**Product**
Floor-standing automatic transfer switch panel. It feeds a building from the mains or from a standby generator.

**Who needs it**
Owners of hospitals, cold stores and pumping stations. When the mains fails, the load must move to the generator unattended. The two sources must never meet.

**Electrical duty**
- 2,000 A continuous, 400 V, 50 Hz; three phases and neutral are switched
- 50 kA for 1 s, 105 kA peak; 8 kV impulse; assembly to IEC 61439-1
- Watches both sources and starts the generator by a two-wire contact; 24 V generator battery available
- 230 V, 16 A feed for the generator's heater

**Operation**
- At most one source connected at any point of travel, under power or by hand
- Transfer from one source to the other within 4 s
- Works by hand without power, with at most 250 N
- Can be padlocked off with a 5 mm shackle, and then resists 350 N on the hand control

**Size and site**
- At most 1,150 wide, 950 deep and 2,000 mm high, everything included
- At most 450 kg, lifted by crane
- Indoor plant room up to 40 °C, dusty and splashed: IP54
- Door opens at least 100 degrees
- With the door open, a 50 mm probe reaches no live bar

**Must mate with**
- Power cables from below, with M12 lugs on 100 mm bar ends to DIN 43673
- Control cables in M20 glands
- Customers' spares: 10 x 38 mm fuse links and devices for 35 mm rail

**Making it**
- 300 a year, by a switchgear builder with its own sheet-metal shop
- No machine can mill a piece as large as the cabinet
- No stamping tools for sheet pieces needed in fewer than 20,000 a year

The designer's answer:

## What 2,000 A and 105 kA ask for

Three loads shape the panel.

- **Heat.** I aim at 1.25 A/mm² in the bars, so each pole needs 1,600 mm² of copper.
- **Fault force.** With poles 126 mm apart, a 105 kA peak pushes neighbours apart with 2×10⁻⁷ × 105,000² / 0.126 = 17.5 kN per metre.
- **Speed.** From one source through off to the other is 180 degrees of spindle. In 4 s that needs at least 45 degrees a second.

## Where two four-pole switches fit

All cables come from below, so both sources and the load must end low in the cabinet.

| Choice | Option | Sized | Verdict |
|---|---|---|---|
| Place of the two decks | Side by side | 8 × 126 + 80 for the mechanism = 1,088 mm; a 1,150 cabinet leaves about 1,013 between its side rails | Doesn't fit |
| | One above the other | The upper deck's source bars grow by 380 mm: 4 × 1,600 mm² × 380 mm = 22 kg of copper | Fits, but heavier and warmer |
| | One behind the other | 300 mm deep, one drive beside both decks | Chosen |
| Bars | One 100 x 16 | 232 mm of cooled outline | Loses |
| | Two 100 x 8, 15 mm apart | 432 mm of outline; they clamp the terminal from both sides | Chosen |
| Moving the blades | Motor turns them directly | 45 degrees at 53 a second: 0.85 s for the blades' swing | Loses |
| | Springs throw them | About 20 ms, estimated | Chosen |

The mains deck stands in front. Bridge bars join the upper terminals of both decks. The load bars arch over the top and come down the back. The cable ends lie at heights of 480, 580 and 770 mm, each row above its own gland plate.

The bars are 100 wide at 126 pitch, which leaves 26 mm between bare faces. Across two bolt holes the density rises to 2,000 / (2 × 73 × 8) = 1.7 A/mm².

Five glass polyester braces run through the bar pairs of all four poles, so the fault forces cancel in them. The worst takes 0.39 m of bar, 6.8 kN. On (40 − 10.2) × 15 = 447 mm² that is 15 MPa.

## One slide decides which source is on

An electrical interlock alone does nothing when somebody works the switch by hand, so the interlock is a piece of steel. A 36-tooth pinion on the spindle moves one slide by 85 mm. The slide has a notch for each deck's crank. It can close one deck only while its straight edge blocks the other.

Each crank carries a roller under a spring-loaded yoke. The slide pushes the crank past dead centre at 34 degrees. A wide keyway lets it run to 45 before it takes the blades along, so the springs alone open them.

Each pole has four silvered copper blades with slit ends. Eight fingers at each end carry 250 A apiece, on 127 / 4 = 32 N.

A 24 V gear motor gives 30 N m. Through 42:17 teeth at 90% that is just over 66 N m at the spindle, against an estimated 55. At 22 rpm the spindle turns 53 degrees a second.

Putting the hand lever in its socket pushes a clutch key out of the wheel, so the hand doesn't turn the motor. At off, a slide under the dial enters a notched disc and takes the padlock.

## Keeping dust out and heat moving

The frame is folded 45 x 45 profile, welded to tapped corner blocks. Nobody can machine it afterwards, so cross rails, control plate and side lugs are made 1.5 mm short and shimmed.

Foam seals every panel. It is squeezed from 13 to 8.5 mm at the sides and back, from 12 to 8 at the door, and from 4 to 2.5 under the roof. Four filtered vents let air in low and out high. At 450 W, 6.5 m² of skin at 5.5 W/m²K puts the inside about 13 K above the room.

## Pieces, materials and processes

| Pieces | Material | Process | What it asks of the shape |
|---|---|---|---|
| Frame profiles, side rails | galvanised DX51D, 1.5 | punched, folded | one hole grid at 25 |
| Panels, roof, door | DC01, 1.5 and 2, painted | laser; all but the roof folded | relieved corners at the folds |
| Bars, terminals | copper ETP | sawn, drilled, bent, milled | arched bars drilled after bending |
| Pole shells, rotors | BMC | compression moulded | 0.5 degree draft, slides for side openings |
| Splitter plates, 80 a panel | DC01, plated | stamped | flat; 24,000 a year pay for a die |
| Blade irons | sintered steel | pressed, sintered | straight flanges |
| Interlock slide, cranks, gears | 42CrMo4, nitrided | milled, turned, hobbed | rounded inside corners, honed bores |
| Bar braces | GPO-3 | sawn, drilled | flat strip |
| Guards | PC, 4 | cut, bent hot | 10 mm bends |
| Controller and switch covers | PC-ABS V0 | injection moulded | draft, even walls |
| Hand lever | aluminium A356 | investment cast | fed through its hub |

**Bought:** gear motor and its supply, microswitches, relays, nine fuse holders for 10 x 38 links, 35 mm rail, ducts, post insulators, display, lock cylinder, foam strip, eye bolts and fasteners.

Up to their fuses, the control taps are double-insulated wire under 3 m long, since nothing upstream protects so thin a wire.

## From bare frame to closed cabinet

1. Weld frame and floor; bolt on the feet; fit the side rails.
2. Build the generator deck, then the mains deck, on the switch base; plug in the mechanism.
3. Bolt in and shim the three rear cross rails. Hang the switch on two hooks, push it home and bolt it.
4. Fit the generator bars, front cross rail, mains bars, load bars and braces.
5. Fit earth bar, control plate, wiring, gland plates and guards, then clip in the hand lever from the left, where the side is still open.
6. Hang the door, then close sides, roof and back.

## Check against the brief

| Target | Verdict |
|---|---|
| 2,000 A in a 40 °C room | To be tested; contact temperatures aren't worked out |
| 50 kA, 105 kA peak, 8 kV, IEC 61439-1 | Missed for closing onto a fault, where the springs have too little to spare; the rest is to be tested |
| Never both sources | Met, by the slide's shape: from off, its straight edge stands beside one crank's pin after 10.0 mm, and its finger reaches the other's only at 13.7 mm |
| Transfer in 4 s | Met: 180 / 53 = 3.4 s at rated speed |
| 250 N by hand | Met with the springs as drawn: the lever is 0.310 m long, and with the palm 45 mm in from its tip it asks for 55 / 0.265 = 208 N. At 0.225 m it would ask for 306 N. Stronger springs up to the motor's 66 N m would make it 66 / 0.265 = 249 N, too close to call, so the force must be worked out again once they are chosen. It swings on the right, from upward at the mains to downward at the generator, since the left side rails stand only 0.245 m from the spindle |
| Padlocked off against 350 N | To be tested; 350 × 0.310 = 109 N m on the lock. The 5 mm shackle fits: the lifted slide leaves 5.7 mm under its tab |
| 1,150 x 950 x 2,000 | Met: 1,024 over the vents, 849 from handle to rear screws, 1,759 over the eyes |
| 450 kg, by crane | Met: 330 kg nominal; the volumes of the pieces come to about 380. Two eyes carry 1,900 N each, of the 2,350 N that DIN 580 allows an M12 eye at up to 45 degrees |
| IP54 | To be tested |
| Door 100 degrees | Met: a stay stops it at 120 |
| 50 mm probe | Met: the widest gap is where the lever passes the guard. Measured from the cabinet's middle, the cut-out ends at 392 mm and the operator at 346, which leaves 46 mm, also while the lever is out of its clip; 68 mm would let the probe through to the bars. The lever's hub is 42 mm thick, and comes out with its nose turned upward |
| Cables, glands, rail, fuses | Met: DIN bar ends, four M20 holes, 35 mm rail, 10 x 38 holders |
| Watching both sources, generator start, heater feed | Met: three fused sensing lines from each source; relay contact on terminals; two 16 A fuses. Open for the heater's neutral: its fuse can blow alone and leave the heater live, so a solid link must replace it before release |

The thinnest margin is closing onto a fault. The springs give an estimated 11 J, and 50 kA asks for 10.5. Stronger springs would help there, but would ask more of motor and hand. The springs must become stronger all the same, since blades that stall on a fault can burst a pole; before anything else a test must show by how much, and whether motor and lever, both sized for 66 N m, then still suffice. The model that follows doesn't have these springs yet, and mustn't be released without them.

design.py (build123d, millimetres) builds the pieces and their assembly, and ends with product, the parts list, where each made piece names the folder of its shop programs. Its other words: bodies: what moves as one, the first standing still; joins: how the copies of a body hold; joints: a tree, each at 0 in the pose drawn; stops: copies that meet at the end of a range; loops: pins that close a linkage; couples: gears, screws, belts and cables; followers: pushed along until they touch; springs: their two ends; order: each copy with the way it comes from, and how far; show: about six seconds of the product at work; bends: pressed aside as the other moves; yearly: how many are made in a year; spec: the ratings, loads, sizes and flows of such a product; drives: what moves each axis; tools: tool points with their payload; harnesses: wires and cables with their ends, holds and runs, cut to length. Part 1 of 7:

FILE: design.py
"""Automatic transfer switch panel, 2,000 A, 400 V, four poles."""

from math import acos, cos, degrees, hypot, pi, radians, sin, tan

from build123d import *


RIGHT, LEFT, BACK, FRONT, UP, DOWN = (1, 0, 0), (-1, 0, 0), (0, 1, 0), (0, -1, 0), (0, 0, 1), (0, 0, -1)
BOTH = (-1, 1)
CUT = Mode.SUBTRACT
DRAFT = 0.5
PRESS = 0.02  # by which a hole is reamed under its dowel pin
ROOT = 0.5  # radius of the inside corners of nitrided pieces

# Fasteners
CLEAR = {3: 3.4, 4: 4.5, 5: 5.5, 6: 6.6, 8: 9, 10: 11, 12: 13.5}
PITCH = {3: 0.5, 4: 0.7, 5: 0.8, 6: 1, 8: 1.25, 10: 1.5, 12: 1.75}
SPANNER = {3: 5.5, 4: 7, 5: 8, 6: 10, 8: 13, 10: 16, 12: 18}
FLANGE_HEAD = {6: (10, 6.6, 14.2), 8: (13, 8.1, 18), 10: (15, 9.2, 22.3), 12: (16, 11.5, 26.6)}  # DIN 6921 and 6923: flats, height, flange
NUT_HEIGHT = {5: 4.7, 6: 5.2, 8: 6.8, 10: 8.4, 12: 10.8}
WASHER = (13, 24, 2.5)  # M12: bore, outside, thickness
LARGE_WASHER = (6.4, 18, 1.6)  # ISO 7093 M6
CONICAL_WASHER = (13, 29, 3)  # DIN 6796 M12, pressed flat
RING_LUG = 1  # thickness under a screw or nut
STUD_FLANGE = 0.8  # of a weld stud
CAP_HEAD = {5: (8.5, 4), 6: (10, 5), 8: (13, 6)}  # diameter, key
BUTTON_HEAD = {4: (7.6, 2.2, 2.5), 5: (9.5, 2.75, 3), 6: (10.5, 3.3, 4)}  # diameter, height, key
PAN_HEAD = {3: (5.6, 2.4), 4: (8, 3.1)}
FLAT_HEAD = {4: 8.96}  # ISO 10642
BLIND = {4: (9, 12), 5: (11, 14), 6: (13, 16)}  # depth of the thread and of its hole
CLINCH = {5: (6.4, 8.7, 2), 6: (8.7, 11, 4)}  # shank, body, height

# Cabinet
WIDTH, DEPTH, HEIGHT, FOOT = 1000, 800, 1600, 100
SHEET = 1.5
FRAME_X, FRAME_FRONT, FRAME_REAR = 490, -375, 390
FRAME_Y, FRAME_DEPTH = (FRAME_FRONT + FRAME_REAR) / 2, FRAME_REAR - FRAME_FRONT
FRAME_Z, FRAME_TOP = FOOT + HEIGHT / 2, FOOT + HEIGHT
PROFILE, LIP, LIP_ROW = 45, 28, 17.5  # section of the frame
GRID, GRID_SLOT, GRID_HOLE = 25, (10, 12.5), 4.3  # cabinet frame holes at 25
CORNER_THREAD, CORNER_FLOOR = 20, 22  # from the frame's outer faces
FOOT_SHEET, FOOT_PLATE, FOOT_PROUD, FOOT_LIP, FOOT_WINDOW, FOOT_ANCHOR = 2.5, 4, 5, 18, (68, 64), 62
PANEL_HEIGHT, PANEL_Z, PANEL_FOLD = 1604, 904, 9
PANEL_GAP = WIDTH / 2 - SHEET - FRAME_X
BACK_WIDTH, BACK_SCREW_X, BACK_SCREW_Z = 984, 474, (-655, -338, 338, 655)
PANEL_GASKET, DOOR_GASKET, ROOF_GASKET, ROOF_GAP = (18, 13), (15, 12), (10, 4), 2.5  # foam strips before they are squeezed
GASKET_INSET = 24  # from the frame's edges, so that the panels' strips lie close to their ribs
RIB_FOOT, RIB_SPAN, SIDE_RIB, BACK_RAIL, BACK_STILE = 15, 1500, (665, 25), (866, 50), 30  # lengths and depths of the angles inside the panels
ROOF_SCREW_X, ROOF_SCREW_Y, ROOF_SCREW_INSET = (-235, 0, 235), (-120, 120), 24  # between the eye bolts, just outside the gasket
LUG_SHEET, LUG_Z = 2, (187.5, 587.5, 962.5, 1287.5, 1612.5)
BOND_Z, BOND_Y, BOND_REACH, BOND_LENGTH = 362.5, 220, 130, 170  # earth straps of the panels, and their studs from the frame's corner
BACK_BOND = (-385, 320)  # x of the back panel's stud, and y of its strap on the lowest side rail
FLOOR_TOP, GLAND_X, GLAND_Y = FOOT + PROFILE + SHEET, (290, 330, 370, 410), -265
GLAND_PLATE, GLAND_WINDOW, GLAND_LAP, GLAND_FOAM, GLAND_GAP = 3, (540, 108), 20, 5, 3.6  # the foam before and after it is squeezed
GLAND_SIZE, GLAND_SCREWS = [side + 2 * GLAND_LAP for side in GLAND_WINDOW], [(k * 93, s * 64) for k in (-3, -1, 1, 3) for s in BOTH]
EYE_RING, EYE_BORE, EYE_HEIGHT, EYE_COLLAR, EYE_SHANK = 54, 30, 53, 30, 20.5  # DIN 580 M12
EYE_TURNS = (0, 60, 45, 30)
LABEL_SIDE, LABEL_FILM, DOOR_LABEL_Z, PANEL_LABEL_Z = 92, 0.2, 877, 1109
VENT, VENT_CUTOUT, VENT_PROUD, VENT_DEEP, VENT_WALL, VENT_Z = 150, 125, 12, 10, 2, (310, 1505)
LOUVRE_FIELD, LOUVRES, LOUVRE_DEEP = (108, 116), 16, 4
SLATS = [LOUVRE_FIELD[1] * (k / LOUVRES - 0.5) + 1.4 for k in range(LOUVRES)]
BASKET, VENT_RIM, VENT_CATCHES, VENT_BARB = VENT_CUTOUT - 0.4, (2, 6), (-35, 35), 12
VENT_FLANGE, VENT_GASKET, CATCH_PLAY = VENT - 2 * VENT_WALL - 0.6, (9, 3), 0.1
VENT_SEAL = BASKET + 2 * VENT_GASKET[0]  # the strip lies against the basket and closes the windows over its barbs

# Rails inside
SIDE_RAIL_HEIGHT, SIDE_RAIL_FOLD = 100, 20
SIDE_RAIL_X = FRAME_X - PROFILE - SHEET  # the face that things are bolted to
SIDE_RAIL_SCREW_Y = FRAME_DEPTH / 2 - LIP_ROW
CROSS_RAIL, CROSS_RAIL_WALL, END_PLATE, END_BOLT = (40, 60), 2.5, (130, 70, 5), (37.5, 50)
RAIL_SLEEVE = 18  # keeps a bolt from crushing the tube
SHIM = 1.5  # what spans the welded frame is so much short of it; the fitter takes up the gap with shims of 0.5 to 3
EARTH_Z, BAR_RAIL_Z = 437.5, 662.5

# Door
DOOR_WIDTH, DOOR_SHEET, DOOR_FOLD, DOOR_SWING = 992, 2, 18, 120
DOOR_Y = -DEPTH / 2
DOOR_INSIDE = DOOR_Y + DOOR_SHEET
STIFFENER, STIFFENER_CORNER, STIFFENER_FRAME, STIFFENER_X = (20, 15), 2, (922, 1532), -5  # round the rose's nut and short of the hinges
HINGE_STILE = STIFFENER_X + STIFFENER_FRAME[0] / 2
HINGE_X, HINGE_Y, HINGE_Z = 489, -391, (-680, -225, 225, 680)  # concealed
HINGE_PIN, KNUCKLE, KNUCKLE_HEIGHT, HINGE_LUG, HINGE_FOOT, HINGE_SCREW = 5, 9, 26, 12, 4, (-23.5, 23)
HINGE_ARM, HINGE_SPARE = 5.5, 3  # degrees that the hinges have left when the stay stops the door
STAY, STAY_Y, STAY_PIVOT_X, STAY_PIN_X, STAY_PIN = (20, 3), -335, 340, 250, 6
STAY_LUG, STAY_BRACKET, STAY_BRACKET_SCREWS = (40, 5), 6, [(-k * GRID, FRAME_FRONT + LIP_ROW - STAY_Y) for k in (0.5, 2.5)]
HANDLE_X, HANDLE_Z, HANDLE_PROUD, HANDLE_ABOVE, HANDLE_BELOW, HANDLE_TURN = -421, 933, 46, 30, 130, 90
ROSE, ROSE_HEIGHT = 38, 24
ROSE_NECK, ROSE_FLOOR, HANDLE_NECK, HANDLE_SPINDLE, HANDLE_SQUARE, HANDLE_STOP = 22, 6, 26, 12, 8, 9.5
KEY_CYLINDER, KEY_PLUG, KEY_PIN, KEY_THROW, KEY_TURN = (14, 24), 10, 3, 2, 180
LOCK_BOLT, LOCK_BOLT_Y, LOCK_BOLT_Z = 6, (-12.5, 7), 18.5
CAM_THROW, CAM_PLATE, CAM_HUB, LOCK_ROD, LOCK_GAP = 10, 4, 14, (10, 8), 7
ROD_EYE, ROD_HALVING, ROD_RAMP, ROD_DRAW, ROD_PIVOT = 6, 58, 30, 4.5, 5.1  # ramp in degrees
CAM_TONGUE, CAM_RISE, CAM_KEEPER = (14, 53, 22), 1.5, (40, 22, 42.5)  # width, reach and length of its ramp; its face before the rods'; length, height and reach from the screws
KEEPER, KEEPER_X, KEEPER_SHEET, KEEPER_SCREWS = (136, 19), -375, 3, 3 * GRID
LOCK_Y = FRAME_FRONT + 32  # the rods bear on the backs of their keepers
HANDLE_SEAT, HANDLE_GROOVE, HANDLE_STUB, HANDLE_PIN = DOOR_Y - LOCK_Y + CAM_HUB, (0.5, 3), 8, (3, 24)
HANDLE_PIN_Z, STOP_ANGLES = ROSE_FLOOR + HANDLE_STUB / 2, (45, 225)
DOG_POINT, WAVE_WASHER = (3.5, 2.5), (12.5, 18, 0.5)  # ISO 4028 M5; bore, outside and fitted height
ROSE_THREAD, ROSE_RELIEF, ROSE_FLATS, STOP_PIN, STOP_PROUD, STOP_SLOT = (-15, -3.4), 1.6, 20, (4, 12), 3, 3.5
ROSE_SEAL, ROSE_REBATE, ROSE_NUT = (31, 2), 1.5, (32, 11)  # O-ring and the depth of its seat; flats and height
ROSE_DEEP, STOP_PINS = LOCK_Y - DOOR_Y - CAM_HUB - WAVE_WASHER[2], [polar(HANDLE_STOP, angle) for angle in STOP_ANGLES]
ROD_GUIDE_Z, ROD_GUIDE_FOOT = HEIGHT / 2 - PROFILE - 45, 55

# Controller, from the middle of its cut-out in the door's face
CONTROLLER, CONTROLLER_Z, CONTROLLER_CUTOUT = (240, 180), 1404, (220, 160)
BEZEL_FACE, BEZEL_RIM, BEZEL_GASKET, CONTROLLER_WALL, CONTROLLER_BACK = 11, 0.6, 3.4, 2.5, -30
BEZEL_FOAM = 5  # before it is squeezed
DISPLAY_AT, DISPLAY_VIEW, DISPLAY_BOARD, DISPLAY_HOLES, DISPLAY_SEAT = (-23, 17), (72, 40), (93, 70), (88, 65), 0.6
KEY, KEYS = 13, [(62, 46), (42, 25), (62, 25), (82, 25), (42, 4), (62, 4), (91, -24), (91, -44), (-66, -35), (-27, -35), (7, -35), (37, -35)]
OPTICAL_PORT = (-86, 33)
KEYPAD_PEGS = [(-46, -33), (-10, -35), (62, -35), (93, 14)]
BOARD, CONTROLLER_BOARD, CONTROLLER_BOARD_FACE = 1.6, (206, 146), -6
CASE_SCREWS, BOARD_SCREWS = [(x * 96, y * 66) for x in BOTH for y in BOTH], [(-42, -51), (22, -51), (82, 0), (38, 50)]
CLAMP_AT, CLAMP_REACH = (98, 40), 17
CONTROLLER_PLUGS = {"mains": (-62, -64, 4, 7.62), "generator": (-22, -64, 4, 7.62), "signals": (45, -64, 12, 5.08)}  # x, y, poles, pitch

# Changeover switch, from the spindle's axis midway between the two decks
SWITCH_X, SWITCH_Y, SWITCH_Z = -198, 22, 1000
DECK, POLES, POLE_PITCH, POLE_HEIGHT, POLE_WALL, POLE_GAP = 150, 4, 126, 186, 5, 2.4
MECHANISM_WIDTH, MECHANISM_HEIGHT, MECHANISM_SHEET, MECHANISM_CHIN = 80, 192, 3, 109
POLE_X = [SWITCH_X + MECHANISM_WIDTH / 2 + POLE_PITCH * (k + 0.5) for k in range(POLES)]
BARRIER_X = [x + POLE_PITCH / 2 for x in POLE_X[:-1]]
MAINS_Y, GENERATOR_Y = SWITCH_Y - DECK / 2, SWITCH_Y + DECK / 2
POLE_WINDOW, PANE, PANE_LAP = (78, 70), 2, 3
TIE_AT, TIE_BOSS, TIE_ROD, TIE_INSERT, INSERT_SUNK = (53, 47), 18, 255, (10, 14), 5
SWITCH_RAIL_Z, BASE_SHEET, BASE_X, BASE_HEIGHT, BASE_BOLT_X = 112.5, 3, (-240, 362), 274, (-198, 94, 346)
BASE_TAB, HOOK_X, HOOK_LIP, HOOK_SLACK, SLING_HOLE, SLING_Z = 40, (-150, 330), 16, 11, 20, 162
ROTOR_BODY, ROTOR_DISC, ROTOR_JOURNAL, ROTOR_SWING = (68, 44), (74, 2.5, 1.5), 68, 45  # diameter and flats; diameter, rim and cone
ROTOR_PIN, ROTOR_PINS, ROTOR_SOCKET, COUPLER = 12, [(s * 23, 0) for s in BOTH], 27, 55  # steel pins carry the torque from pole to pole
DRIVE_BAR, DRIVE_SQUARE, DRIVE_PIN = (66, 30, 6), 14, 28
ROTOR_END, DRIVE_BAR_SEAT = (POLE_PITCH - POLE_GAP) / 2, DRIVE_BAR[2] - 1
ROTOR_SHOULDER = ROTOR_END - POLE_WALL - 0.6
STOP_LUG_X, STOP_LUG_FACE, STOP_LUG_NOSE, BUFFER = 44.5, 23, 2, (11.5, 40, 10)
BLADE, BLADE_WIDTH, BLADE_LENGTH, BLADE_BEVEL = 8, 24, 114, (7, 1.6)
BLADE_SLIT, SLIT_ROOT, SLIT_SAW = 1.2, 11, 125  # its width, where it ends, and the diameter of its floor
FOLLOW, BLADE_PEG, PEG_HOLE = 0.5, (4, 2.5), 4.2  # each blade can follow its tongue so far as they wear
IRON, IRON_INSIDE, IRON_LENGTH, IRON_GAP = 3, BLADE_WIDTH + 0.4, 66, 8
INNER_FACE, OUTER_FACE, OUTER_TONGUE, TONGUE_TIP, TONGUE_SLOT, TONGUE_ROOT = 10, 34, 12, 42, 61, 70  # the contact faces from the middle of the pole
IRON_WIDTH, IRON_TIP = IRON_INSIDE + 2 * IRON, IRON_GAP / 2 - INNER_FACE
CONTACT_SPRING, CONTACT_COILS, CONTACT_FREE, SPRING_SEAT = (1.7, 11, 11), 3, 15.2, (11.5, 1)  # wire, outside, fitted length; 127 N
SPLITTER, SPLITTER_FIRST, SPLITTER_PITCH, SPLITTERS, SPLITTER_WIDTH, SPLITTER_FOOT, SPLITTER_TAB = 1.5, 10.5, 6.5, 5, 86, 46, (72, 82)
ARC_VENT, ARC_VENTS, ARC_VENT_PITCH = (3, 24), 9, 9
CHEEK, CHEEK_FOOT = 2, 53
SHELL_LAP, SHELL_LAP_Y, TIE_SPIGOT = (2.4, 3), (58, 85), 14  # width and height of the lip, and where it runs
BARRIER, BARRIER_Z = 2, (-205, 262)
BARRIER_RELIEF, BARRIER_SLOT, BARRIER_ARM, BARRIER_ARM_Z, BARRIER_BARB = 12, ROTOR_JOURNAL + 2, (5, 30), 70, 0.8
TERMINAL, TERMINAL_END = 15, 190
TONGUE_BEVEL, BEVEL_ANGLE = 0.8, 30  # leads the blades on

# Mechanism
MODULE, GEAR_FACE, BACKLASH = 1.5, 14, 0.1
MOTOR_TEETH, IDLER_TEETH, WHEEL_TEETH, PINION_TEETH = 17, 30, 42, 36
IDLER_X = -MODULE * (WHEEL_TEETH + IDLER_TEETH) / 2
MOTOR_X = IDLER_X - MODULE * (IDLER_TEETH + MOTOR_TEETH) / 2
RACK_X = MODULE * PINION_TEETH / 2
RACK_PITCH, RACK_TEETH, RACK_WIDTH, RACK_FACE, RACK_FLANGE, RACK_BACK, RACK_DOWEL = pi * MODULE, 20, 30, 15, 29, 33, (4, 8)
RACK_LENGTH = 101  # its ends stop on the tray, which keeps the hand lever's force off the rotors
RACK_SCREWS, RACK_DOWELS = [(x * 11, y * 7.5 * RACK_PITCH) for x in BOTH for y in BOTH], [(s * 11, s * 2.5 * RACK_PITCH) for s in BOTH]
STROKE = RACK_X * pi / 2  # of the slide, from 0 to either source
SPINDLE, SPINDLE_ENDS, SPINDLE_SQUARE, CROSS_PIN = 16, (-156, 90), 13.5, 5
TRAY_FRONT, DRIVE_PLATE, HUB, SET_SCREW_Z = -110, 5, 14, 8.5
DRIVE_FACE = TRAY_FRONT - DRIVE_PLATE
PINION_PIN_Y, SOCKET_SCREW_Z = -14, 5
CLUTCH_KEY, CLUTCH_DEPTH, CLUTCH_TRAVEL = (23, 5, 10), 5.5, 7  # the key, how deep it stands in the wheel, and how far the lever pushes it
CLUTCH_FACE, CLUTCH_BORE, CLUTCH_FLOOR, CLUTCH_STEM, CLUTCH_THREAD = HUB + CLUTCH_DEPTH, 7, 24, 4, (-7, -1)  # heights from the drive plate
CLUTCH_SLOT, CLUTCH_WAY, CLUTCH_POCKET = (CLUTCH_FACE - CLUTCH_KEY[2] - CLUTCH_TRAVEL, CLUTCH_FACE), CLUTCH_KEY[1] + 0.1, CLUTCH_KEY[1] + 0.3
CAM_KEYWAY = CLUTCH_KEY[0] + 1, CLUTCH_WAY
CLUTCH_SPRING, CLUTCH_COILS, CLUTCH_FREE = (0.6, 6.4, 16), 9, 22.5  # wire, outside, fitted length; 5 to 10 N
IDLER_JOURNAL, IDLER_FOOT, IDLER_SPIGOT, IDLER_SCREWS = 12, (20, 50), 8, [(0, s * 17) for s in BOTH]
INNER = MECHANISM_WIDTH / 2 - MECHANISM_SHEET  # inner faces of tray and side plate
BLOCK, BLOCK_TOP, BLOCK_NOSE, BLOCK_NECK, BLOCK_SCREW = (20, 28), 11.5, 19, 17, 26
BLOCK_RIB, RIB_SCREW_X, TRAY_INSIDE = -2, -10, MECHANISM_HEIGHT / 2 - MECHANISM_SHEET
DECK_SHAFT, PILOT, DRIVE_KEY, KEY_ANGLE = 20, 10, 6, 270
CRANK_X, CRANK_ARM, CRANK_SHUT, CRANK_SWING, CRANK_PIN, SLIDE_NOTCH = (19.5, 29.5), 21, 32, 90, 10, 26
TOGGLE_ARM, DEAD_CENTRE = 24, 34  # degrees of the crank from shut; it takes the blades along only from 45 on
TOGGLE_ANGLE = 90 + DEAD_CENTRE - CRANK_SHUT
YOKE_X, YOKE_STEM, YOKE_SHOULDER, YOKE_STROKE, YOKE_FORK, YOKE_PRONG, YOKE_CHEEK = 15.5, (12, 6), 36, 8.5, -14, 4.5, 8
YOKE_RAMPS = 21, 23, 22, 41  # degrees of the flanks that shut a deck, open it, let it run out and hold it open
YOKE_RADII, YOKE_KNEE = (5, 12, 20), 11  # between the flanks, and the end of the second
ROLLER, ROLLER_FLANGE, ROLLER_AT = 18, (21, 0.8), [polar(TOGGLE_ARM, 90 + DEAD_CENTRE - turn) for turn in (0, CRANK_SWING)]
YOKE_WINDOW = [x + side * ROLLER / 2 for side, (x, _) in zip(BOTH, ROLLER_AT)]
# Two springs of opposite hand stand one in the other: wire, outside, fitted length. Both see 780 MPa (Wahl) at dead centre, of the 900 that the wire bears.
TOGGLE_SPRING, INNER_SPRING = ((*sizes, TRAY_INSIDE - YOKE_SHOULDER) for sizes in ((5.6, 33.5), (3.8, 21.5)))
# They give 1,000 N at rest and 2,130 N at dead centre. Net of friction the toggle opens with 21 to 25 N m, against 16 N m of greased contacts,
# and closes with 11 J, against 5.8 J without load and 10.5 J on a fault of 50 kA.
TOGGLE_COILS, INNER_COILS, TOGGLE_FREE = 5, 8.5, 64.3
SLIDE_X, SLIDE_HEIGHT, GUIDE_ROD, GUIDE_X, GUIDE_Y = (30, 36), 96, 10, 29, 28
POSTS, POST, POST_SPIGOT, POST_THREAD = [(y * 98.5, z * 78) for y in BOTH for z in BOTH], 12, 9, (-12, -1.5)
PINION_JOURNAL, JOURNAL_PLAY, PINION_ROOM = 20, 0.06, 30
BRIDGE_FOOT, BRIDGE_WIDTH, BRIDGE_BOSS, BRIDGE_GAP, BRIDGE_TOP = (41, 50, 4), 20, 27, 14, (HUB + GEAR_FACE + 0.5, HUB + GEAR_FACE + 4.5)
FORK_FOOT_X, FORK_SCREWS = 33, [(x, -50) for x in (-4, 26)]  # right edge and screws of the padlock guide's upper fork
DRIVE_SCREWS, TRAY_SCREWS = [(x * 22, z * 62) for x in BOTH for z in BOTH] + FORK_SCREWS, [(x * 20, z * 55) for x in BOTH for z in BOTH]
GEARBOX, MOTOR, MOTOR_BOSS, MOTOR_CIRCLE, MOTOR_SHAFT = (56, 61.5), (52, 92), 32, 44, 12
MOTOR_KEY, PINION_KEYWAY = (4, 20), 7.8  # DIN 6885 A; the keyway's floor from the axis
CAM_BASE, CAM_LOBE, CAM_NOSE, CAM_SWITCH_TURNS = 14, 16, 3, (0, -90, 180)  # switches for I, 0 and II
MICROSWITCH, MICROSWITCH_HOLES, PLUNGER_AT, PLUNGER_PRESSED = (27.8, 15.9, 10.3), [(-11.1, 5.15), (11.1, -5.15)], (6.3, 10.75), 1.7
SUPPLY, SUPPLY_AT, SUPPLY_HOLES = (159, 30, 97), (0, 51), [(-57.5, 0), (59.5, 0)]
SUPPLY_SCREWS = [(SUPPLY_AT[0] + y, SUPPLY_AT[1]) for y, _ in SUPPLY_HOLES]
OPERATOR_BOARD_X, OPERATOR_BOARD_HEIGHT, OPERATOR_STANDOFF = (-132, -44), 172, 8
WIRE_WAY, SWITCH_LEADS = (-101, 45), -9
WIRE_PADS = {"Supply": (-108.5, WIRE_WAY[1], 6.35), "Motor": (-84, WIRE_WAY[1], 5.08),
             "Switch I": (-52, -50, 2.54), "Switch 0": (-58, 36, 2.54), "Switch II": (-52, 50, 2.54), "Selector": (-70, -40, 2.54),
             "Lever switch": (-112, -8, 2.54), "Lock switch": (-52, -57, 2.54)}  # x, y, pitch
OPERATOR_BOARD_SCREWS = [(x, z * 68) for x in (-126, -50) for z in BOTH]

# Lock-out, from the spindle's axis in the face of the drive plate; but for the tab
LOCK_SHEET, LOCK_DISC, LOCK_NOTCH, LOCK_THROW = 3, 56, (14, 5), 5.5
LOCK_FORKS, LOCK_FORK_X, LOCK_NOSE, LOCK_SLIDE_Z = (-72.5, -36.5), (-10, 17), 10, HUB + GEAR_FACE + 2
LOCK_SLOT, LOCK_SLOT_Y, LOCK_TAB, LOCK_EAR = (8, 10), -99, 6, (12, -84.3, 17)  # the tab stands so far out of the cover; where the ear presses its switch
PUSH_SWITCH, PUSH_BEZEL, PUSH_BUTTON, PUSH_TRAVEL = (11, 14), (14, 1.5), (4, 8), 5.5  # diameters, and lengths from the face of the panel

# Covers of the switch
COVER_WALL, COVER_SCREWS, COVER_SCREW_SEAT = 3, [(x * 32, z * 82) for x in BOTH for z in BOTH], 9.5
OPERATOR_X, OPERATOR_REAR, OPERATOR_WALL, END_COVER = (-136, -40), 112, (2.1, 3.1), 12
FASCIA_Z, FASCIA, FASCIA_PROUD = (-60, 56), 0.5, 1.5
CHANNEL, CHANNEL_DEEP, CHANNEL_Z = 12, 0.6, 55.5  # two run across the whole front, for label strips
STRIP_LIP, STRIP_LIPS = (18, 0.7), (-24, 0, 24)  # on the outer edge of each channel in the mechanism's cover
SELECTOR_AT, SELECTOR_SLOT, SELECTOR_BODY, SELECTOR_PIVOT, SELECTOR_SWING = (-124, -40), (11, 30), (15, 34, 19), 14, 70
DIAL, DIAL_FACE, DIAL_HEIGHT, DIAL_MOUTH, DIAL_FLOOR, DIAL_WALL, DIAL_SPOKE, DIAL_SPOKES = 67, 59, 25, 34, 7, 2.5, 3, 3
SOCKET, SOCKET_SQUARE, SOCKET_CORNER, SOCKET_LENGTH, SOCKET_NECK, SOCKET_LUG, SEAL_HOLE = 21, 12, 1.3, 26, 20, 12, 3
SOCKET_STEP = (8, 8, 3)  # in the mouth, toward the lug: reach, width, depth
SOCKET_FOOT = HUB + GEAR_FACE + LOCK_SHEET  # from the drive plate
SOCKET_SEAT = SOCKET_FOOT - DECK - DRIVE_FACE  # from the face of the switch
SIGNAL_PLUG_X, SUPPLY_PLUG_X, PLUG_SUNK = -68, -92, 5
SIGNAL_PLUG, SUPPLY_PLUG = (4, 5.08), (3, 7.62)  # poles and pitch: neither fits the other's header
LEVER_AT, LEVER_DROOP, LEVER_REACH, LEVER_GRIP, LEVER_HUB, LEVER_HUB_HEIGHT = (-153, 10.5, -1), 12, 310, (36, 14), 42, 72
NOSE, NOSE_COLLAR, NOSE_END = 34, 17, 29
DETENT, DETENT_BALL, DETENT_Z = (4, 5), 3, 8  # ball plunger in the square of the nose, and its place from the collar
CLIP_ALONG, CLIP_SHEET, CLIP_SCREWS, LEVER_PIN = 67, 0.6, 20, (16, 35)  # the pin under the hub's face, and its length
LEVER_SWITCH_ALONG = 146  # under the grip: the motor runs only while the lever is in its clip

# Bars
BAR, BAR_WIDTH, BAR_BEND = 8, 100, 12
BAR_HOLES = [(x * 25, along) for along in (20, 60) for x in BOTH]  # DIN 43673 bar end 100
BAR_LAP = 80
BAR_OFFSET, PACK = (TERMINAL + BAR) / 2, TERMINAL / 2 + BAR  # middle and outer face of a bar, from the middle of its pair
INSULATOR = 50
BRACE, BRACE_HOLE, BRACE_RELIEF, ARCH_BRACE_Y, CABLE_BOLT = 40, 10.2, 8, 190, 65
SWITCH_RAIL_Y = SWITCH_Y + DECK + BASE_SHEET + CROSS_RAIL[0] / 2
LOAD_Y = SWITCH_RAIL_Y + CROSS_RAIL[0] / 2 + INSULATOR + PACK
BRIDGE_Z = SWITCH_Z + 210
MAINS_END, GENERATOR_END, LOAD_END = 580, 480, 770
MAINS_POST_Z, GENERATOR_POST_Z = BAR_RAIL_Z + GRID, BAR_RAIL_Z - GRID
EARTH_BAR, EARTH_Y, EARTH_BOLT_Y, EARTH_TAP_X = (50, 10), -230, (-167.5, -142.5), 390
SENSE_TAP_X, LOAD_TAP_Y = 38, -36  # screws M6 for the control wires
GLAND_PLATES = [(sum(POLE_X) / POLES, y) for y in (MAINS_Y, GENERATOR_Y, LOAD_Y - 8.5)]  # under the three rows of cable lugs

# Guard
GUARD, GUARD_X, GUARD_Z, GUARD_Y, GUARD_FOLD = 4, (-424, 388), (440, 1270), -132, 60
GUARD_CUTOUT = [(-392, 59), (-392, -67), (-204, -67), (-204, -113), (-167, -113), (-167, -67), (-137, -67), (-137, 59)]  # leaves 46 beside the operator: the lever's hub passes, a probe of 50 doesn't
GUARD_POST_X, GUARD_POST_Z, BRACKET_Y, BRACKET_SHEET = 372, (462.5, 687.5, 1137.5), -100, 2
GUARD_BEND, GUARD_LAP = 10, 20
TOP_GUARD_Y, TOP_GUARD_LEG, TOP_GUARD_LEGS, TAP_SLOT = (GUARD_Y - GUARD + GUARD_FOLD - GUARD_LAP, FRAME_REAR), 50, (45, 295), (8, 20)
TOP_GUARD_SKIRT = (360, 1155)  # its rear end and its lower edge
LOWER_GUARD_FOOT, LOWER_GUARD_SCREWS = (660, 45), [(s * 250, -166) for s in BOTH]
BAFFLE, BAFFLE_Z, BAFFLE_NOTCH = 62.5, (168, GUARD_Z[1]), (30, SIDE_RAIL_HEIGHT + 4)  # from a side panel to within 12 of the guards

# Control plate, from the middle of its face
PLATE_Y, PLATE_Z, PLATE_HEIGHT, PLATE_SHEET, PLATE_FOLD, PLATE_SCREW = -225, 1487.5, 280, 2, 30, 20
DIN_X, DIN_Z, DIN_WIDTH, DIN_HEIGHT, DIN_SCREW_X = (-77, 385), -35, 35, 7.5, (-58.5, 166.5, 366.5)  # IEC 60715 hat rail
DUCT, DUCT_WALL, DUCT_SLOT, DUCT_PITCH = (40, 60), 1.5, 5.5, 12.5
DUCT_X, DUCT_Z = (-80, 432), (49, -119)
DUCT_SCREW_X, RISER_SCREW_Z = (-50, 176, 402), (0, -70)
RAIL_PLATE = DIN_X[1] - DIN_X[0] + 2, DUCT_Z[0] - DUCT_Z[1] - DUCT[0] - 2, 2  # under the rail, between the ducts
DIN_FACE = RAIL_PLATE[2] + DIN_HEIGHT
RISER_X, DROP_END, DROP_INLET, DROP_TOP = DUCT_X[1] - DUCT[0] / 2, 452, 860, 1270
TIE_MOUNT, RAIL_TIE_PITCH, DOOR_LOOM_X, DOOR_LOOM_Z, DOOR_STUD_Z = (28, 7), 114, (15, 120, 225, 330), 1255, 1330
PLATE_LOOM_X, PLATE_LOOM_Z = (-70, 120, 310), -112  # behind the plate
SADDLE_X, SADDLE_SCREW_Y = [SWITCH_X + k * RAIL_TIE_PITCH for k in range(POLES + 2)], 9.5  # on the front cross rail
SADDLE_SCREWS = [(x, SADDLE_SCREW_Y) for x in SADDLE_X]
PLATE_STUDS, PLATE_SPARE_HOLES = [(-88, 26), (-88, -97)], [(-120, 30), (-120, -36), (-120, -74)]
FUSE_WIDTH, FUSES, FUSE_X = 17.5, 9, 37
TIMER_X, RELAY_X, END_STOP_X = 3, 228, (23.5, 190.5, 265, 343.5)
TIMER_Z, RELAY_TABS, RELAY_POLES, RELAY_COVER = -27, (8, 17, 26, 35), (-11, 0, 11), (36, 20, 40)
TIMER_PINS = [(x, TIMER_Z) for x in (-5, 0, 5)]
TERMINAL_WIDTH, PARTITION, TERMINAL_X, TWIN_WIDTH, TWIN_X, BATTERY_FUSE_X = 8.2, 2.2, 274, 6.2, (329, 335.2), 15
RAIL_TERMINAL_X = [TERMINAL_X + k * TERMINAL_WIDTH + k // 2 * PARTITION for k in range(6)]
SIDE_RAIL_Z = (EARTH_Z, BAR_RAIL_Z, SWITCH_Z - SWITCH_RAIL_Z, SWITCH_Z + SWITCH_RAIL_Z, PLATE_Z)


# Features that many pieces share

def span(size, middle=0):
    return middle - size / 2, middle + size / 2


def polar(radius, angle):
    return radius * cos(radians(angle)), radius * sin(radians(angle))


def block(x, y, z, mode=Mode.ADD):
    """A box between two values on each axis."""
    with Locations((sum(x) / 2, sum(y) / 2, sum(z) / 2)):
        Box(abs(x[1] - x[0]), abs(y[1] - y[0]), abs(z[1] - z[0]), mode=mode)


def rounds(diameter, z, places=((0, 0),), mode=Mode.ADD, plane=Plane.XY):
    """Cylinders square to a plane, between two heights."""
    with Locations(*[plane.location * Pos(x, y, sum(z) / 2) for x, y in places]):
        Cylinder(diameter / 2, abs(z[1] - z[0]), mode=mode)


def holes(diameter, z, places=((0, 0),), plane=Plane.XY):
    rounds(diameter, z, places, CUT, plane)


def pad(size, z, places=((0, 0),), radius=0, taper=0, mode=Mode.ADD, plane=Plane.XY):
    """Rectangular pads or pockets, drawn at the first height and tapering toward the second."""
    with BuildSketch(plane.offset(z[0])) as outline:
        with Locations(*places):
            RectangleRounded(*size, radius) if radius else Rectangle(*size)
    extrude(outline.sketch, z[1] - z[0], taper=taper, mode=mode)


def bosses(diameter, z, places, draft=DRAFT, mode=Mode.ADD, plane=Plane.XY):
    """Moulded bosses or cored holes, of that diameter at the first height and wider at the second."""
    length = abs(z[1] - z[0])
    ends = diameter / 2, diameter / 2 + length * tan(radians(draft))
    with Locations(*[plane.location * Pos(x, y, sum(z) / 2) for x, y in places]):
        Cone(*(ends if z[1] > z[0] else ends[::-1]), length, mode=mode)


def blend_floor(builder, near, radius=0.8):
    """Rounds the inside corners between the floor at that point and the walls and bosses on it."""
    fillet(builder.faces().filter_by(GeomType.PLANE).sort_by(lambda face: face.distance_to(near))[0].edges(), radius)


def blend_roots(builder, z):
    """Rounds the feet of the hubs and guides that stand on the face at that height."""
    face = builder.faces().filter_by(Axis.Z).filter_by_position(Axis.Z, z - 0.01, z + 0.01)[0]
    fillet([edge for foot in face.inner_wires() for edge in foot.edges()], ROOT)


def prism(corners, z, radius=0, mode=Mode.ADD, plane=Plane.XY):
    """A polygon between two heights. Its corners are rounded by the radius, or by one of their own: (x, y, radius)."""
    with BuildSketch(plane.offset(z[0])) as outline:
        Polygon(*[(x, y) for x, y, *_ in corners], align=None)
        for x, y, *own in corners:
            if any(own) or radius:
                fillet(outline.vertices().sort_by_distance((x, y))[0], sum(own) or radius)
    extrude(outline.sketch, z[1] - z[0], dir=plane.z_dir, mode=mode)


def hexagon(flats, z, mode=Mode.ADD):
    prism([polar(flats / 2 / cos(pi / 6), 60 * k) for k in range(6)], z, mode=mode)


def turned(profile, mode=Mode.ADD):
    """A profile of (radius, height) revolved about z."""
    with BuildSketch(Plane.XZ) as section:
        Polygon(*profile, align=None)
    revolve(section.sketch, Axis.Z, mode=mode)


def folded(line, thickness, z, radius=None, plane=Plane.XY):
    """Sheet folded along a middle line, with bends of that inside radius, between two heights."""
    radius = radius or thickness
    points = [Vector(*p) for p in line]
    ways = [(b - a).normalized() for a, b in zip(points, points[1:])]
    normals = [Vector(-w.Y, w.X) for w in ways]
    mitres = [normals[0], *[(a + b) / (1 + a.dot(b)) for a, b in zip(normals, normals[1:])], normals[-1]]
    left, right = ([p + m * (side * thickness / 2) for p, m in zip(points, mitres)] for side in (1, -1))
    with BuildSketch(plane.offset(z[0])) as section:
        Polygon(*right, *left[::-1], align=None)
        for k in range(1, len(points) - 1):
            inner, outer = (left[k], right[k]) if ways[k - 1].cross(ways[k]).Z > 0 else (right[k], left[k])
            fillet(section.vertices().sort_by_distance(inner)[0], radius)
            fillet(section.vertices().sort_by_distance(outer)[0], radius + thickness)
    extrude(section.sketch, z[1] - z[0], dir=plane.z_dir)


def tray(width, height, fold, thickness, middle=0):
    """A panel with its face on z = 0 and four edges folded toward -z, with relieved corners."""
    (x0, x1), y, z, bend = span(width - thickness, middle), (height - thickness) / 2, -thickness / 2, 2 * thickness
    folded([(x0, -fold), (x0, z), (x1, z), (x1, -fold)], thickness, span(height - 2 * bend), plane=Plane.XZ)
    folded([(-y, -fold), (-y, z), (y, z), (y, -fold)], thickness, span(width - 2 * bend, middle), plane=Plane.YZ)


def perforate(plane, length, rows, through):
    """Rows of slots on the grid along the plane's x, with a screw hole between each two."""
    pairs = int((length / 2 - 12) // GRID)
    with BuildSketch(plane.offset(through[0])) as pattern:
        with Locations(*[(0, row) for row in rows]):
            with GridLocations(GRID, 0, 2 * pairs + 1, 1):
                Rectangle(*GRID_SLOT)
            with GridLocations(GRID, 0, 2 * pairs, 1):
                Circle(GRID_HOLE / 2)
    extrude(pattern.sketch, through[1] - through[0], mode=CUT)


def gear_teeth(teeth, z):
    """A spur gear of 20 degrees, with a tooth on +x."""
    pitch = MODULE * teeth / 2
    base, root, tip = pitch * cos(radians(20)), pitch - 1.25 * MODULE, pitch + MODULE
    start = max(base, root)

    def half(radius):
        pressure = acos(base / max(radius, base))
        return degrees((pi * MODULE / 2 - BACKLASH) / (2 * pitch) + tan(radians(20)) - radians(20) - tan(pressure) + pressure)

    with BuildSketch(Plane.XY.offset(z[0])) as outline:
        with BuildLine():
            for k in range(teeth):
                at, step = 360 * k / teeth, 360 / teeth
                for side in BOTH:
                    ThreePointArc(*[polar(r, at + side * half(r)) for r in (start, (start + tip) / 2, tip)])
                    if root < base:
                        Line(polar(root, at + side * half(root)), polar(base, at + side * half(base)))
                ThreePointArc(polar(tip, at - half(tip)), polar(tip, at), polar(tip, at + half(tip)))
                ThreePointArc(polar(root, at + half(root)), polar(root, at + step / 2), polar(root, at + step - half(root)))
        make_face()
    extrude(outline.sketch, z[1] - z[0], dir=UP)


# Standard parts

def shank(d, length):
    turned([(0, 0), (d / 2, 0), (d / 2, 0.5 - length), (d / 2 - 0.5, -length), (0, -length)])


def pan_head(diameter, height):
    turned([(0, 0), (diameter / 2, 0), (diameter / 2, 0.5 * height), (0.33 * diameter, height), (0, height)])
    for size in ((0.5 * diameter, 0.12 * diameter), (0.12 * diameter, 0.5 * diameter)):
        pad(size, (0.45 * height, height), mode=CUT)


def flanged_hexagon(d, height):
    flats, _, flange = FLANGE_HEAD[d]
    hexagon(flats, (0, height))
    turned([(0, 0), (flange / 2, 0), (flange / 2, 0.15 * d), (0.45 * flats, 0.36 * d), (0, 0.36 * d)])


def make_flange_bolt(d, length):
    with BuildPart() as bolt:
        shank(d, length)
        flanged_hexagon(d, FLANGE_HEAD[d][1])
    return bolt.part


def make_flange_nut(d):
    with BuildPart() as nut:
        flanged_hexagon(d, d)
        holes(d, (0, d))
    return nut.part


def make_cap_screw(d, length):
    head, key = CAP_HEAD[d]
    with BuildPart() as screw:
        shank(d, length)
        rounds(head, (0, d))
        hexagon(key, (0.45 * d, d), CUT)
    return screw.part


def make_button_screw(d, length):
    head, height, key = BUTTON_HEAD[d]
    with BuildPart() as screw:
        shank(d, length)
        turned([(0, 0), (head / 2, 0), (head / 2, 0.2 * height), (0.4 * head, 0.65 * height), (0.24 * head, height), (0, height)])
        hexagon(key, (0.35 * height, height), CUT)
    return screw.part


def make_flat_screw(d, length):
    head = FLAT_HEAD[d] / 2
    with BuildPart() as screw:
        shank(d, length)
        turned([(0, 0), (head, 0), (0, -head)])
        hexagon(BUTTON_HEAD[d][2], (-0.4 * d, 0), CUT)
    return screw.part


def make_pan_screw(d, length):
    with BuildPart() as screw:
        shank(d, length)
        pan_head(*PAN_HEAD[d])
    return screw.part


def make_star_screw(d, length):
    head, height = PAN_HEAD[d]
    with BuildPart() as screw:
        shank(d, length)
        rounds(head, (0, height))
        fillet(screw.edges().group_by(Axis.Z)[-1], 0.45 * height)
        with BuildSketch(Plane.XY.offset(height)):
            Circle(0.35 * d)
            with PolarLocations(0.37 * d, 6):
                Circle(0.12 * d)
        extrude(amount=-0.55 * height, mode=CUT)
    return screw.part


def make_tapping_screw(d, length):
    with BuildPart() as screw:
        turned([(0, 0), (d / 2, 0), (d / 2, 0.8 * d - length), (0.1 * d, -length), (0, -length)])
        pan_head(1.9 * d, 0.83 * d)
    return screw.part


def make_set_screw(d, length):
    with BuildPart() as screw:
        shank(d, length)
        hexagon(d / 2, (-2.3, 0), CUT)
    return screw.part


def make_dog_point_screw(d, length):
    with BuildPart() as screw:
        shank(d, length - DOG_POINT[1])
        rounds(DOG_POINT[0], (-length, 0))
        hexagon(d / 2, (-2.3, 0), CUT)
    return screw.part


def make_nut(d, flats=None, height=None):
    with BuildPart() as nut:
        hexagon(flats or SPANNER[d], (0, height or NUT_HEIGHT[d]))
        holes(d, (0, height or NUT_HEIGHT[d]))
    return nut.part


def make_bar_nut():
    """Its captive conical washer keeps the joint's pressure as the copper warms and settles."""
    bore, outside, thickness = CONICAL_WASHER
    top = thickness + NUT_HEIGHT[12]
    with BuildPart() as nut:
        rounds(outside, (0, thickness))
        hexagon(SPANNER[12], (thickness, top))
        holes(bore, (0, thickness))
        holes(12, (thickness, top))
    return nut.part


def make_ring(bore, outside, height):
    """A washer, spacer, bush or insert."""
    with BuildPart() as ring:
        rounds(outside, (0, height))
        holes(bore, (0, height))
    return ring.part


def make_pin(d, length):
    with BuildPart() as pin:
        rounds(d, (0, length))
        chamfer(pin.edges().filter_by(GeomType.CIRCLE), 0.4)
    return pin.part


def make_spring_pin(d, length):
    with BuildPart() as pin:
        turned([(0.3 * d, 0), (0.4 * d, 0), (d / 2, -1), (d / 2, 1 - length), (0.4 * d, -length), (0.3 * d, -length)])
        block(span(0.6), (-d, 0), (-length, 0), CUT)
    return pin.part


def make_threaded_rod(d, length):
    with BuildPart() as rod:
        shank(d, length)
    return rod.part


def make_clinch_nut(d):
    neck, body, height = CLINCH[d]
    with BuildPart() as nut:
        turned([(d / 2, -0.9), (neck / 2, -0.9), (neck / 2, 0), (body / 2, 0), (body / 2, height), (d / 2, height)])
    return nut.part


def make_clinch_stud(d, length):
    with BuildPart() as stud:
        rounds(d, (0, length))
        chamfer(stud.edges().group_by(Axis.Z)[-1], 0.6)
    return stud.part


def make_weld_stud(d, length):
    with BuildPart() as stud:
        turned([(0, 0), (d / 2 + 0.75, 0), (d / 2 + 0.75, STUD_FLANGE), (d / 2, STUD_FLANGE), (d / 2, length), (0, length)])
    return stud.part


def make_clip_ring(groove, outside, thickness):
    with BuildPart() as clip:
        rounds(outside, (0, thickness))
        holes(groove, (0, thickness))
        block((0, outside), span(0.7 * groove if outside >= 2 * groove else 3), (0, thickness), CUT)
    return clip.part


def make_o_ring(bore, cord):
    with BuildPart() as ring:
        Torus((bore + cord) / 2, cord / 2)
    return ring.part


def make_eye_bolt():
    wire = (EYE_RING - EYE_BORE) / 2
    with BuildPart() as bolt:
        shank(12, EYE_SHANK)
        turned([(0, 0), (EYE_COLLAR / 2, 0), (EYE_COLLAR / 2, 4.5), (3.5, 10), (0, 10)])
        with Locations(Location((0, 0, EYE_HEIGHT - EYE_RING / 2), (90, 0, 0))):
            Torus((EYE_RING - wire) / 2, wire / 2 - 1.1)
    return bolt.part


def make_tie_mount(screwed=False):
    side, height = TIE_MOUNT
    with BuildPart() as mount:
        pad((side, side), (0, 2.5), radius=3)
        pad((12, 10), (2.5, height))
        pad((6, 10), (3, height - 1.5), mode=CUT)
        if screwed:
            holes(CLEAR[4], (0, 2.5), [(0, SADDLE_SCREW_Y)])
    return mount.part


def make_cable_gland():
    with BuildPart() as gland:
        turned([(5, -10), (10, -10), (10, 0), (10, 20), (11, 20), (9, 27), (0, 27), (0, 22), (5, 22)])
        for z in ((0, 5), (10, 20)):
            hexagon(24, z)
        holes(10, (-10, 22))
    return gland.part


# Frame and feet

def frame_profile(length):
    """The outer corner lies on the z axis. Two plain faces take the gaskets; two perforated lips face inward."""
    near, far = SHEET / 2, PROFILE - SHEET / 2
    folded([(far, LIP), (far, near), (near, near), (near, far), (LIP, far)], SHEET, span(length))
    perforate(Plane((0, 0, 0), UP, BACK), length, [LIP_ROW], (PROFILE - SHEET, PROFILE))
    perforate(Plane((0, 0, 0), DOWN, RIGHT), length, [LIP_ROW], (PROFILE - SHEET, PROFILE))


def make_lock_upright():
    with BuildPart() as upright:
        frame_profile(HEIGHT - 2 * PROFILE)
    return upright.part


def make_hinge_upright():
    across = FRAME_X - HINGE_X - HINGE_SCREW[0]
    with BuildPart() as upright:
        frame_profile(HEIGHT - 2 * PROFILE)
        holes(CLINCH[5][0], (-SHEET, 0), [(across, z + s * HINGE_SCREW[1]) for z in HINGE_Z for s in BOTH], Plane.XZ)
    return upright.part


def make_rear_upright():
    with BuildPart() as upright:
        frame_profile(HEIGHT - 2 * PROFILE)
        holes(CLINCH[6][0], (-SHEET, 0), [(FRAME_X - BACK_SCREW_X, z) for z in BACK_SCREW_Z], Plane.XZ)
    return upright.part


def roof_holes(places):
    """In the rails at the floor the same holes are drains."""
    holes(GRID_HOLE, (-SHEET, 0), [(ROOF_SCREW_INSET, along) for along in places], Plane.XZ)

def make_width_rail():
    with BuildPart() as rail:
        frame_profile(2 * (FRAME_X - PROFILE))
        roof_holes(ROOF_SCREW_X)
    return rail.part


def make_depth_rail():
    with BuildPart() as rail:
        frame_profile(FRAME_DEPTH - 2 * PROFILE)
        roof_holes(ROOF_SCREW_Y)
    return rail.part


def make_frame_corner():
    """Tapped M12 for an eye bolt or a foot, and hollow toward the upright."""
    with BuildPart() as corner:
        block((0, PROFILE), (0, PROFILE), (0, PROFILE))
        pad((PROFILE - 8, PROFILE - 8), (CORNER_FLOOR, PROFILE), [(PROFILE / 2, PROFILE / 2)], 6.5, mode=CUT)
        holes(12, (0, PROFILE), [(CORNER_THREAD, CORNER_THREAD)])
    return corner.part


def make_foot_wall():
    """Two windowed faces with holes for plinth covers, the outer corner on the z axis."""
    near, far, middle = FOOT_SHEET / 2, FOOT - FOOT_SHEET / 2, 12 + FOOT_WINDOW[0] / 2
    small = [*[(middle + s * 23, z) for s in BOTH for z in (9, FOOT - 9)], *[(FOOT - 13, FOOT / 2 + k * 21) for k in (-1, 0, 1)]]
    with BuildPart() as wall:
        folded([(far, FOOT_LIP), (far, near), (near, near), (near, far), (FOOT_LIP, far)], FOOT_SHEET, (0, FOOT))
        for plane in (Plane.XZ, Plane.YZ):
            pad(FOOT_WINDOW, span(2 * FOOT_SHEET), [(middle, FOOT / 2)], 2, mode=CUT, plane=plane)
            holes(5, span(2 * FOOT_SHEET), small, plane)
    return wall.part


def make_foot_plate():
    side, bolt = FOOT - 2 * FOOT_SHEET, FOOT_PROUD + CORNER_THREAD
    with BuildPart() as plate:
        pad((side, side), (0, FOOT_PLATE), [(FOOT / 2, FOOT / 2)], 4)
        holes(14, (0, FOOT_PLATE), [(bolt, bolt), (FOOT_ANCHOR, FOOT_ANCHOR)])
    return plate.part


def make_side_rail():
    """A channel between two uprights; its web runs on over their lips."""
    y, z, length = (SIDE_RAIL_HEIGHT - SHEET) / 2, -SHEET / 2, FRAME_DEPTH - 2 * PROFILE
    with BuildPart() as rail:
        folded([(-y, -SIDE_RAIL_FOLD), (-y, z), (y, z), (y, -SIDE_RAIL_FOLD)], SHEET, span(length), plane=Plane.YZ)
        pad((2 * SIDE_RAIL_SCREW_Y + 20, SIDE_RAIL_HEIGHT - 20), (-SHEET, 0))
        perforate(Plane.XY, length, [-GRID, 0, GRID], (-SHEET, 0))
        holes(6, (-SHEET, 0), [(x * SIDE_RAIL_SCREW_Y, y * GRID) for x in BOTH for y in BOTH])
    return rail.part


def make_cross_rail():
    length = END_PLATE[2] - SIDE_RAIL_X, SIDE_RAIL_X - SHIM - END_PLATE[2]
    with BuildPart() as rail:
        pad(CROSS_RAIL, length, radius=2 * CROSS_RAIL_WALL, plane=Plane.YZ)
        pad([s - 2 * CROSS_RAIL_WALL for s in CROSS_RAIL], length, radius=CROSS_RAIL_WALL, mode=CUT, plane=Plane.YZ)
        holes(RAIL_SLEEVE, span(CROSS_RAIL[0]), [(x, 0) for x in (*POLE_X, *BASE_BOLT_X)], Plane.XZ)
        holes(4, (0, CROSS_RAIL[1]), SADDLE_SCREWS)
    return rail.part


def make_rail_sleeve():
    return make_ring(CLEAR[10], RAIL_SLEEVE, CROSS_RAIL[0])


def make_cross_rail_end():
    """Its slots take up half a step of the grid."""
    with BuildPart() as plate:
        pad(END_PLATE[:2], (0, END_PLATE[2]), radius=5)
        with BuildSketch():
            with GridLocations(sum(END_BOLT), 0, 2, 1):
                SlotCenterToCenter(END_BOLT[1] - END_BOLT[0], CLEAR[8])
        extrude(amount=END_PLATE[2], mode=CUT)
    return plate.part


def make_shim():
    """Its slot drops over a screw."""
    with BuildPart() as shim:
        pad((24, 24), (0, SHIM), radius=3)
        pad((CLEAR[8], 33), (0, SHIM), [(0, -12)], 4, mode=CUT)
    return shim.part


def rib(depth, z):
    """An angle with its heel on the z axis. The foot, along x, is spot welded to a sheet; the web stands along y."""
    folded([(RIB_FOOT, SHEET / 2), (SHEET / 2, SHEET / 2), (SHEET / 2, depth)], SHEET, z)


def make_floor():
    """Welded on the lower rails. It has a window under each row of cable lugs, and four gland holes M20 for the control cables."""
    x, y, notch_x, notch_y = FRAME_X - 4, FRAME_DEPTH / 2 - 4, FRAME_X - PROFILE - 0.5, FRAME_DEPTH / 2 - PROFILE - 0.5
    half = [(notch_x, -y), (notch_x, -notch_y), (x, -notch_y), (x, notch_y), (notch_x, notch_y), (notch_x, y)]
    with BuildPart() as floor:
        prism([(s * a, FRAME_Y + s * b) for s in BOTH for a, b in half], (0, SHEET), 1)
        pad(GLAND_WINDOW, (0, SHEET), GLAND_PLATES, 6, mode=CUT)
        holes(GRID_HOLE, (0, SHEET), [(x + a, y + b) for x, y in GLAND_PLATES for a, b in GLAND_SCREWS] + LOWER_GUARD_SCREWS)
        holes(CLEAR[6], (0, SHEET), [(x, FRAME_FRONT + LIP_ROW) for x in span(KEEPER_SCREWS, KEEPER_X)])
        holes(20.3, (0, SHEET), [(x, GLAND_Y) for x in GLAND_X])
    return floor.part


def make_floor_strap():
    """Stiffens the floor between two windows; its ends stand on the lips of the frame."""
    with BuildPart() as strap:
        rib(PROFILE - LIP, span(2 * (FRAME_X - LIP) - 1))
    return strap.part


def make_gland_plate():
    """Comes out through the door, and the installer drills it on the bench for the cables of one source or of the load."""
    with BuildPart() as plate:
        pad(GLAND_SIZE, (0, GLAND_PLATE), radius=5)
        holes(CLEAR[6], (0, GLAND_PLATE), GLAND_SCREWS)
    return plate.part


def make_gland_gasket():
    with BuildPart() as gasket:
        pad(GLAND_SIZE, (0, GLAND_FOAM), radius=5)
        pad(GLAND_WINDOW, (0, GLAND_FOAM), radius=6, mode=CUT)
        holes(CLEAR[6], (0, GLAND_FOAM), GLAND_SCREWS)
    return gasket.part


# Panels

def make_side_panel():
    with BuildPart() as panel:
        tray(FRAME_DEPTH, PANEL_HEIGHT, PANEL_FOLD, SHEET)
        pad((VENT_CUTOUT, VENT_CUTOUT), (-SHEET, 0), [(0, z - PANEL_Z) for z in VENT_Z], 1, mode=CUT)
    return panel.part


def make_panel_lug():
    """Its foot is spot welded to a side panel; its leg lies on an upright's lip."""
    reach = PANEL_GAP + LIP_ROW
    with BuildPart() as lug:
        folded([(24, LUG_SHEET / 2), (LUG_SHEET / 2, LUG_SHEET / 2), (LUG_SHEET / 2, reach + 10)], LUG_SHEET, span(30), plane=Plane.XZ)
        holes(CLEAR[6], (0, LUG_SHEET), [(0, reach)], Plane.YZ)
    return lug.part


def make_side_rib():
    """Keeps the upper or lower edge of a side panel down on its gasket."""
    with BuildPart() as angle:
        rib(SIDE_RIB[1], span(SIDE_RIB[0]))
    return angle.part


def make_side_baffle():
    """Carries the guards' plane on to a side panel, notched round the side rails, so that no hand gets round them."""
    deep, high = BAFFLE_NOTCH
    with BuildPart() as baffle:
        rib(BAFFLE, BAFFLE_Z)
        pad((2 * deep, high), (0, SHEET), [(BAFFLE, z) for z in SIDE_RAIL_Z[:-1]], 2, mode=CUT, plane=Plane.YZ)
    return baffle.part


def make_back_panel():
    with BuildPart() as panel:
        tray(BACK_WIDTH, PANEL_HEIGHT, PANEL_FOLD, SHEET)
        holes(CLEAR[6], (-SHEET, 0), [(s * BACK_SCREW_X, FRAME_Z + z - PANEL_Z) for s in BOTH for z in BACK_SCREW_Z])
    return panel.part


def make_back_rail():
    """Two rails and two stiles frame the back panel inside its gasket, and carry the foam's push to the eight screws."""
    with BuildPart() as rail:
        rib(BACK_RAIL[1], span(BACK_RAIL[0]))
    return rail.part


def make_back_stile():
    with BuildPart() as stile:
        rib(BACK_STILE, span(RIB_SPAN))
    return stile.part


ROOF_SCREWS = [*[(x, s * (FRAME_DEPTH / 2 - ROOF_SCREW_INSET)) for s in BOTH for x in ROOF_SCREW_X], *[(s * (FRAME_X - ROOF_SCREW_INSET), y) for s in BOTH for y in ROOF_SCREW_Y]]


def make_roof():
    """Lies level with the edges of the panels. The eye bolts and ten screws draw it down on spacers, which set the squeeze of its gasket."""
    with BuildPart() as roof:
        pad((2 * FRAME_X, FRAME_DEPTH), (0, DOOR_SHEET), radius=3)
        holes(CLEAR[12], (0, DOOR_SHEET), [(x * (FRAME_X - CORNER_THREAD), y * (FRAME_DEPTH / 2 - CORNER_THREAD)) for x in BOTH for y in BOTH])
        holes(CLEAR[6], (0, DOOR_SHEET), ROOF_SCREWS)
    return roof.part
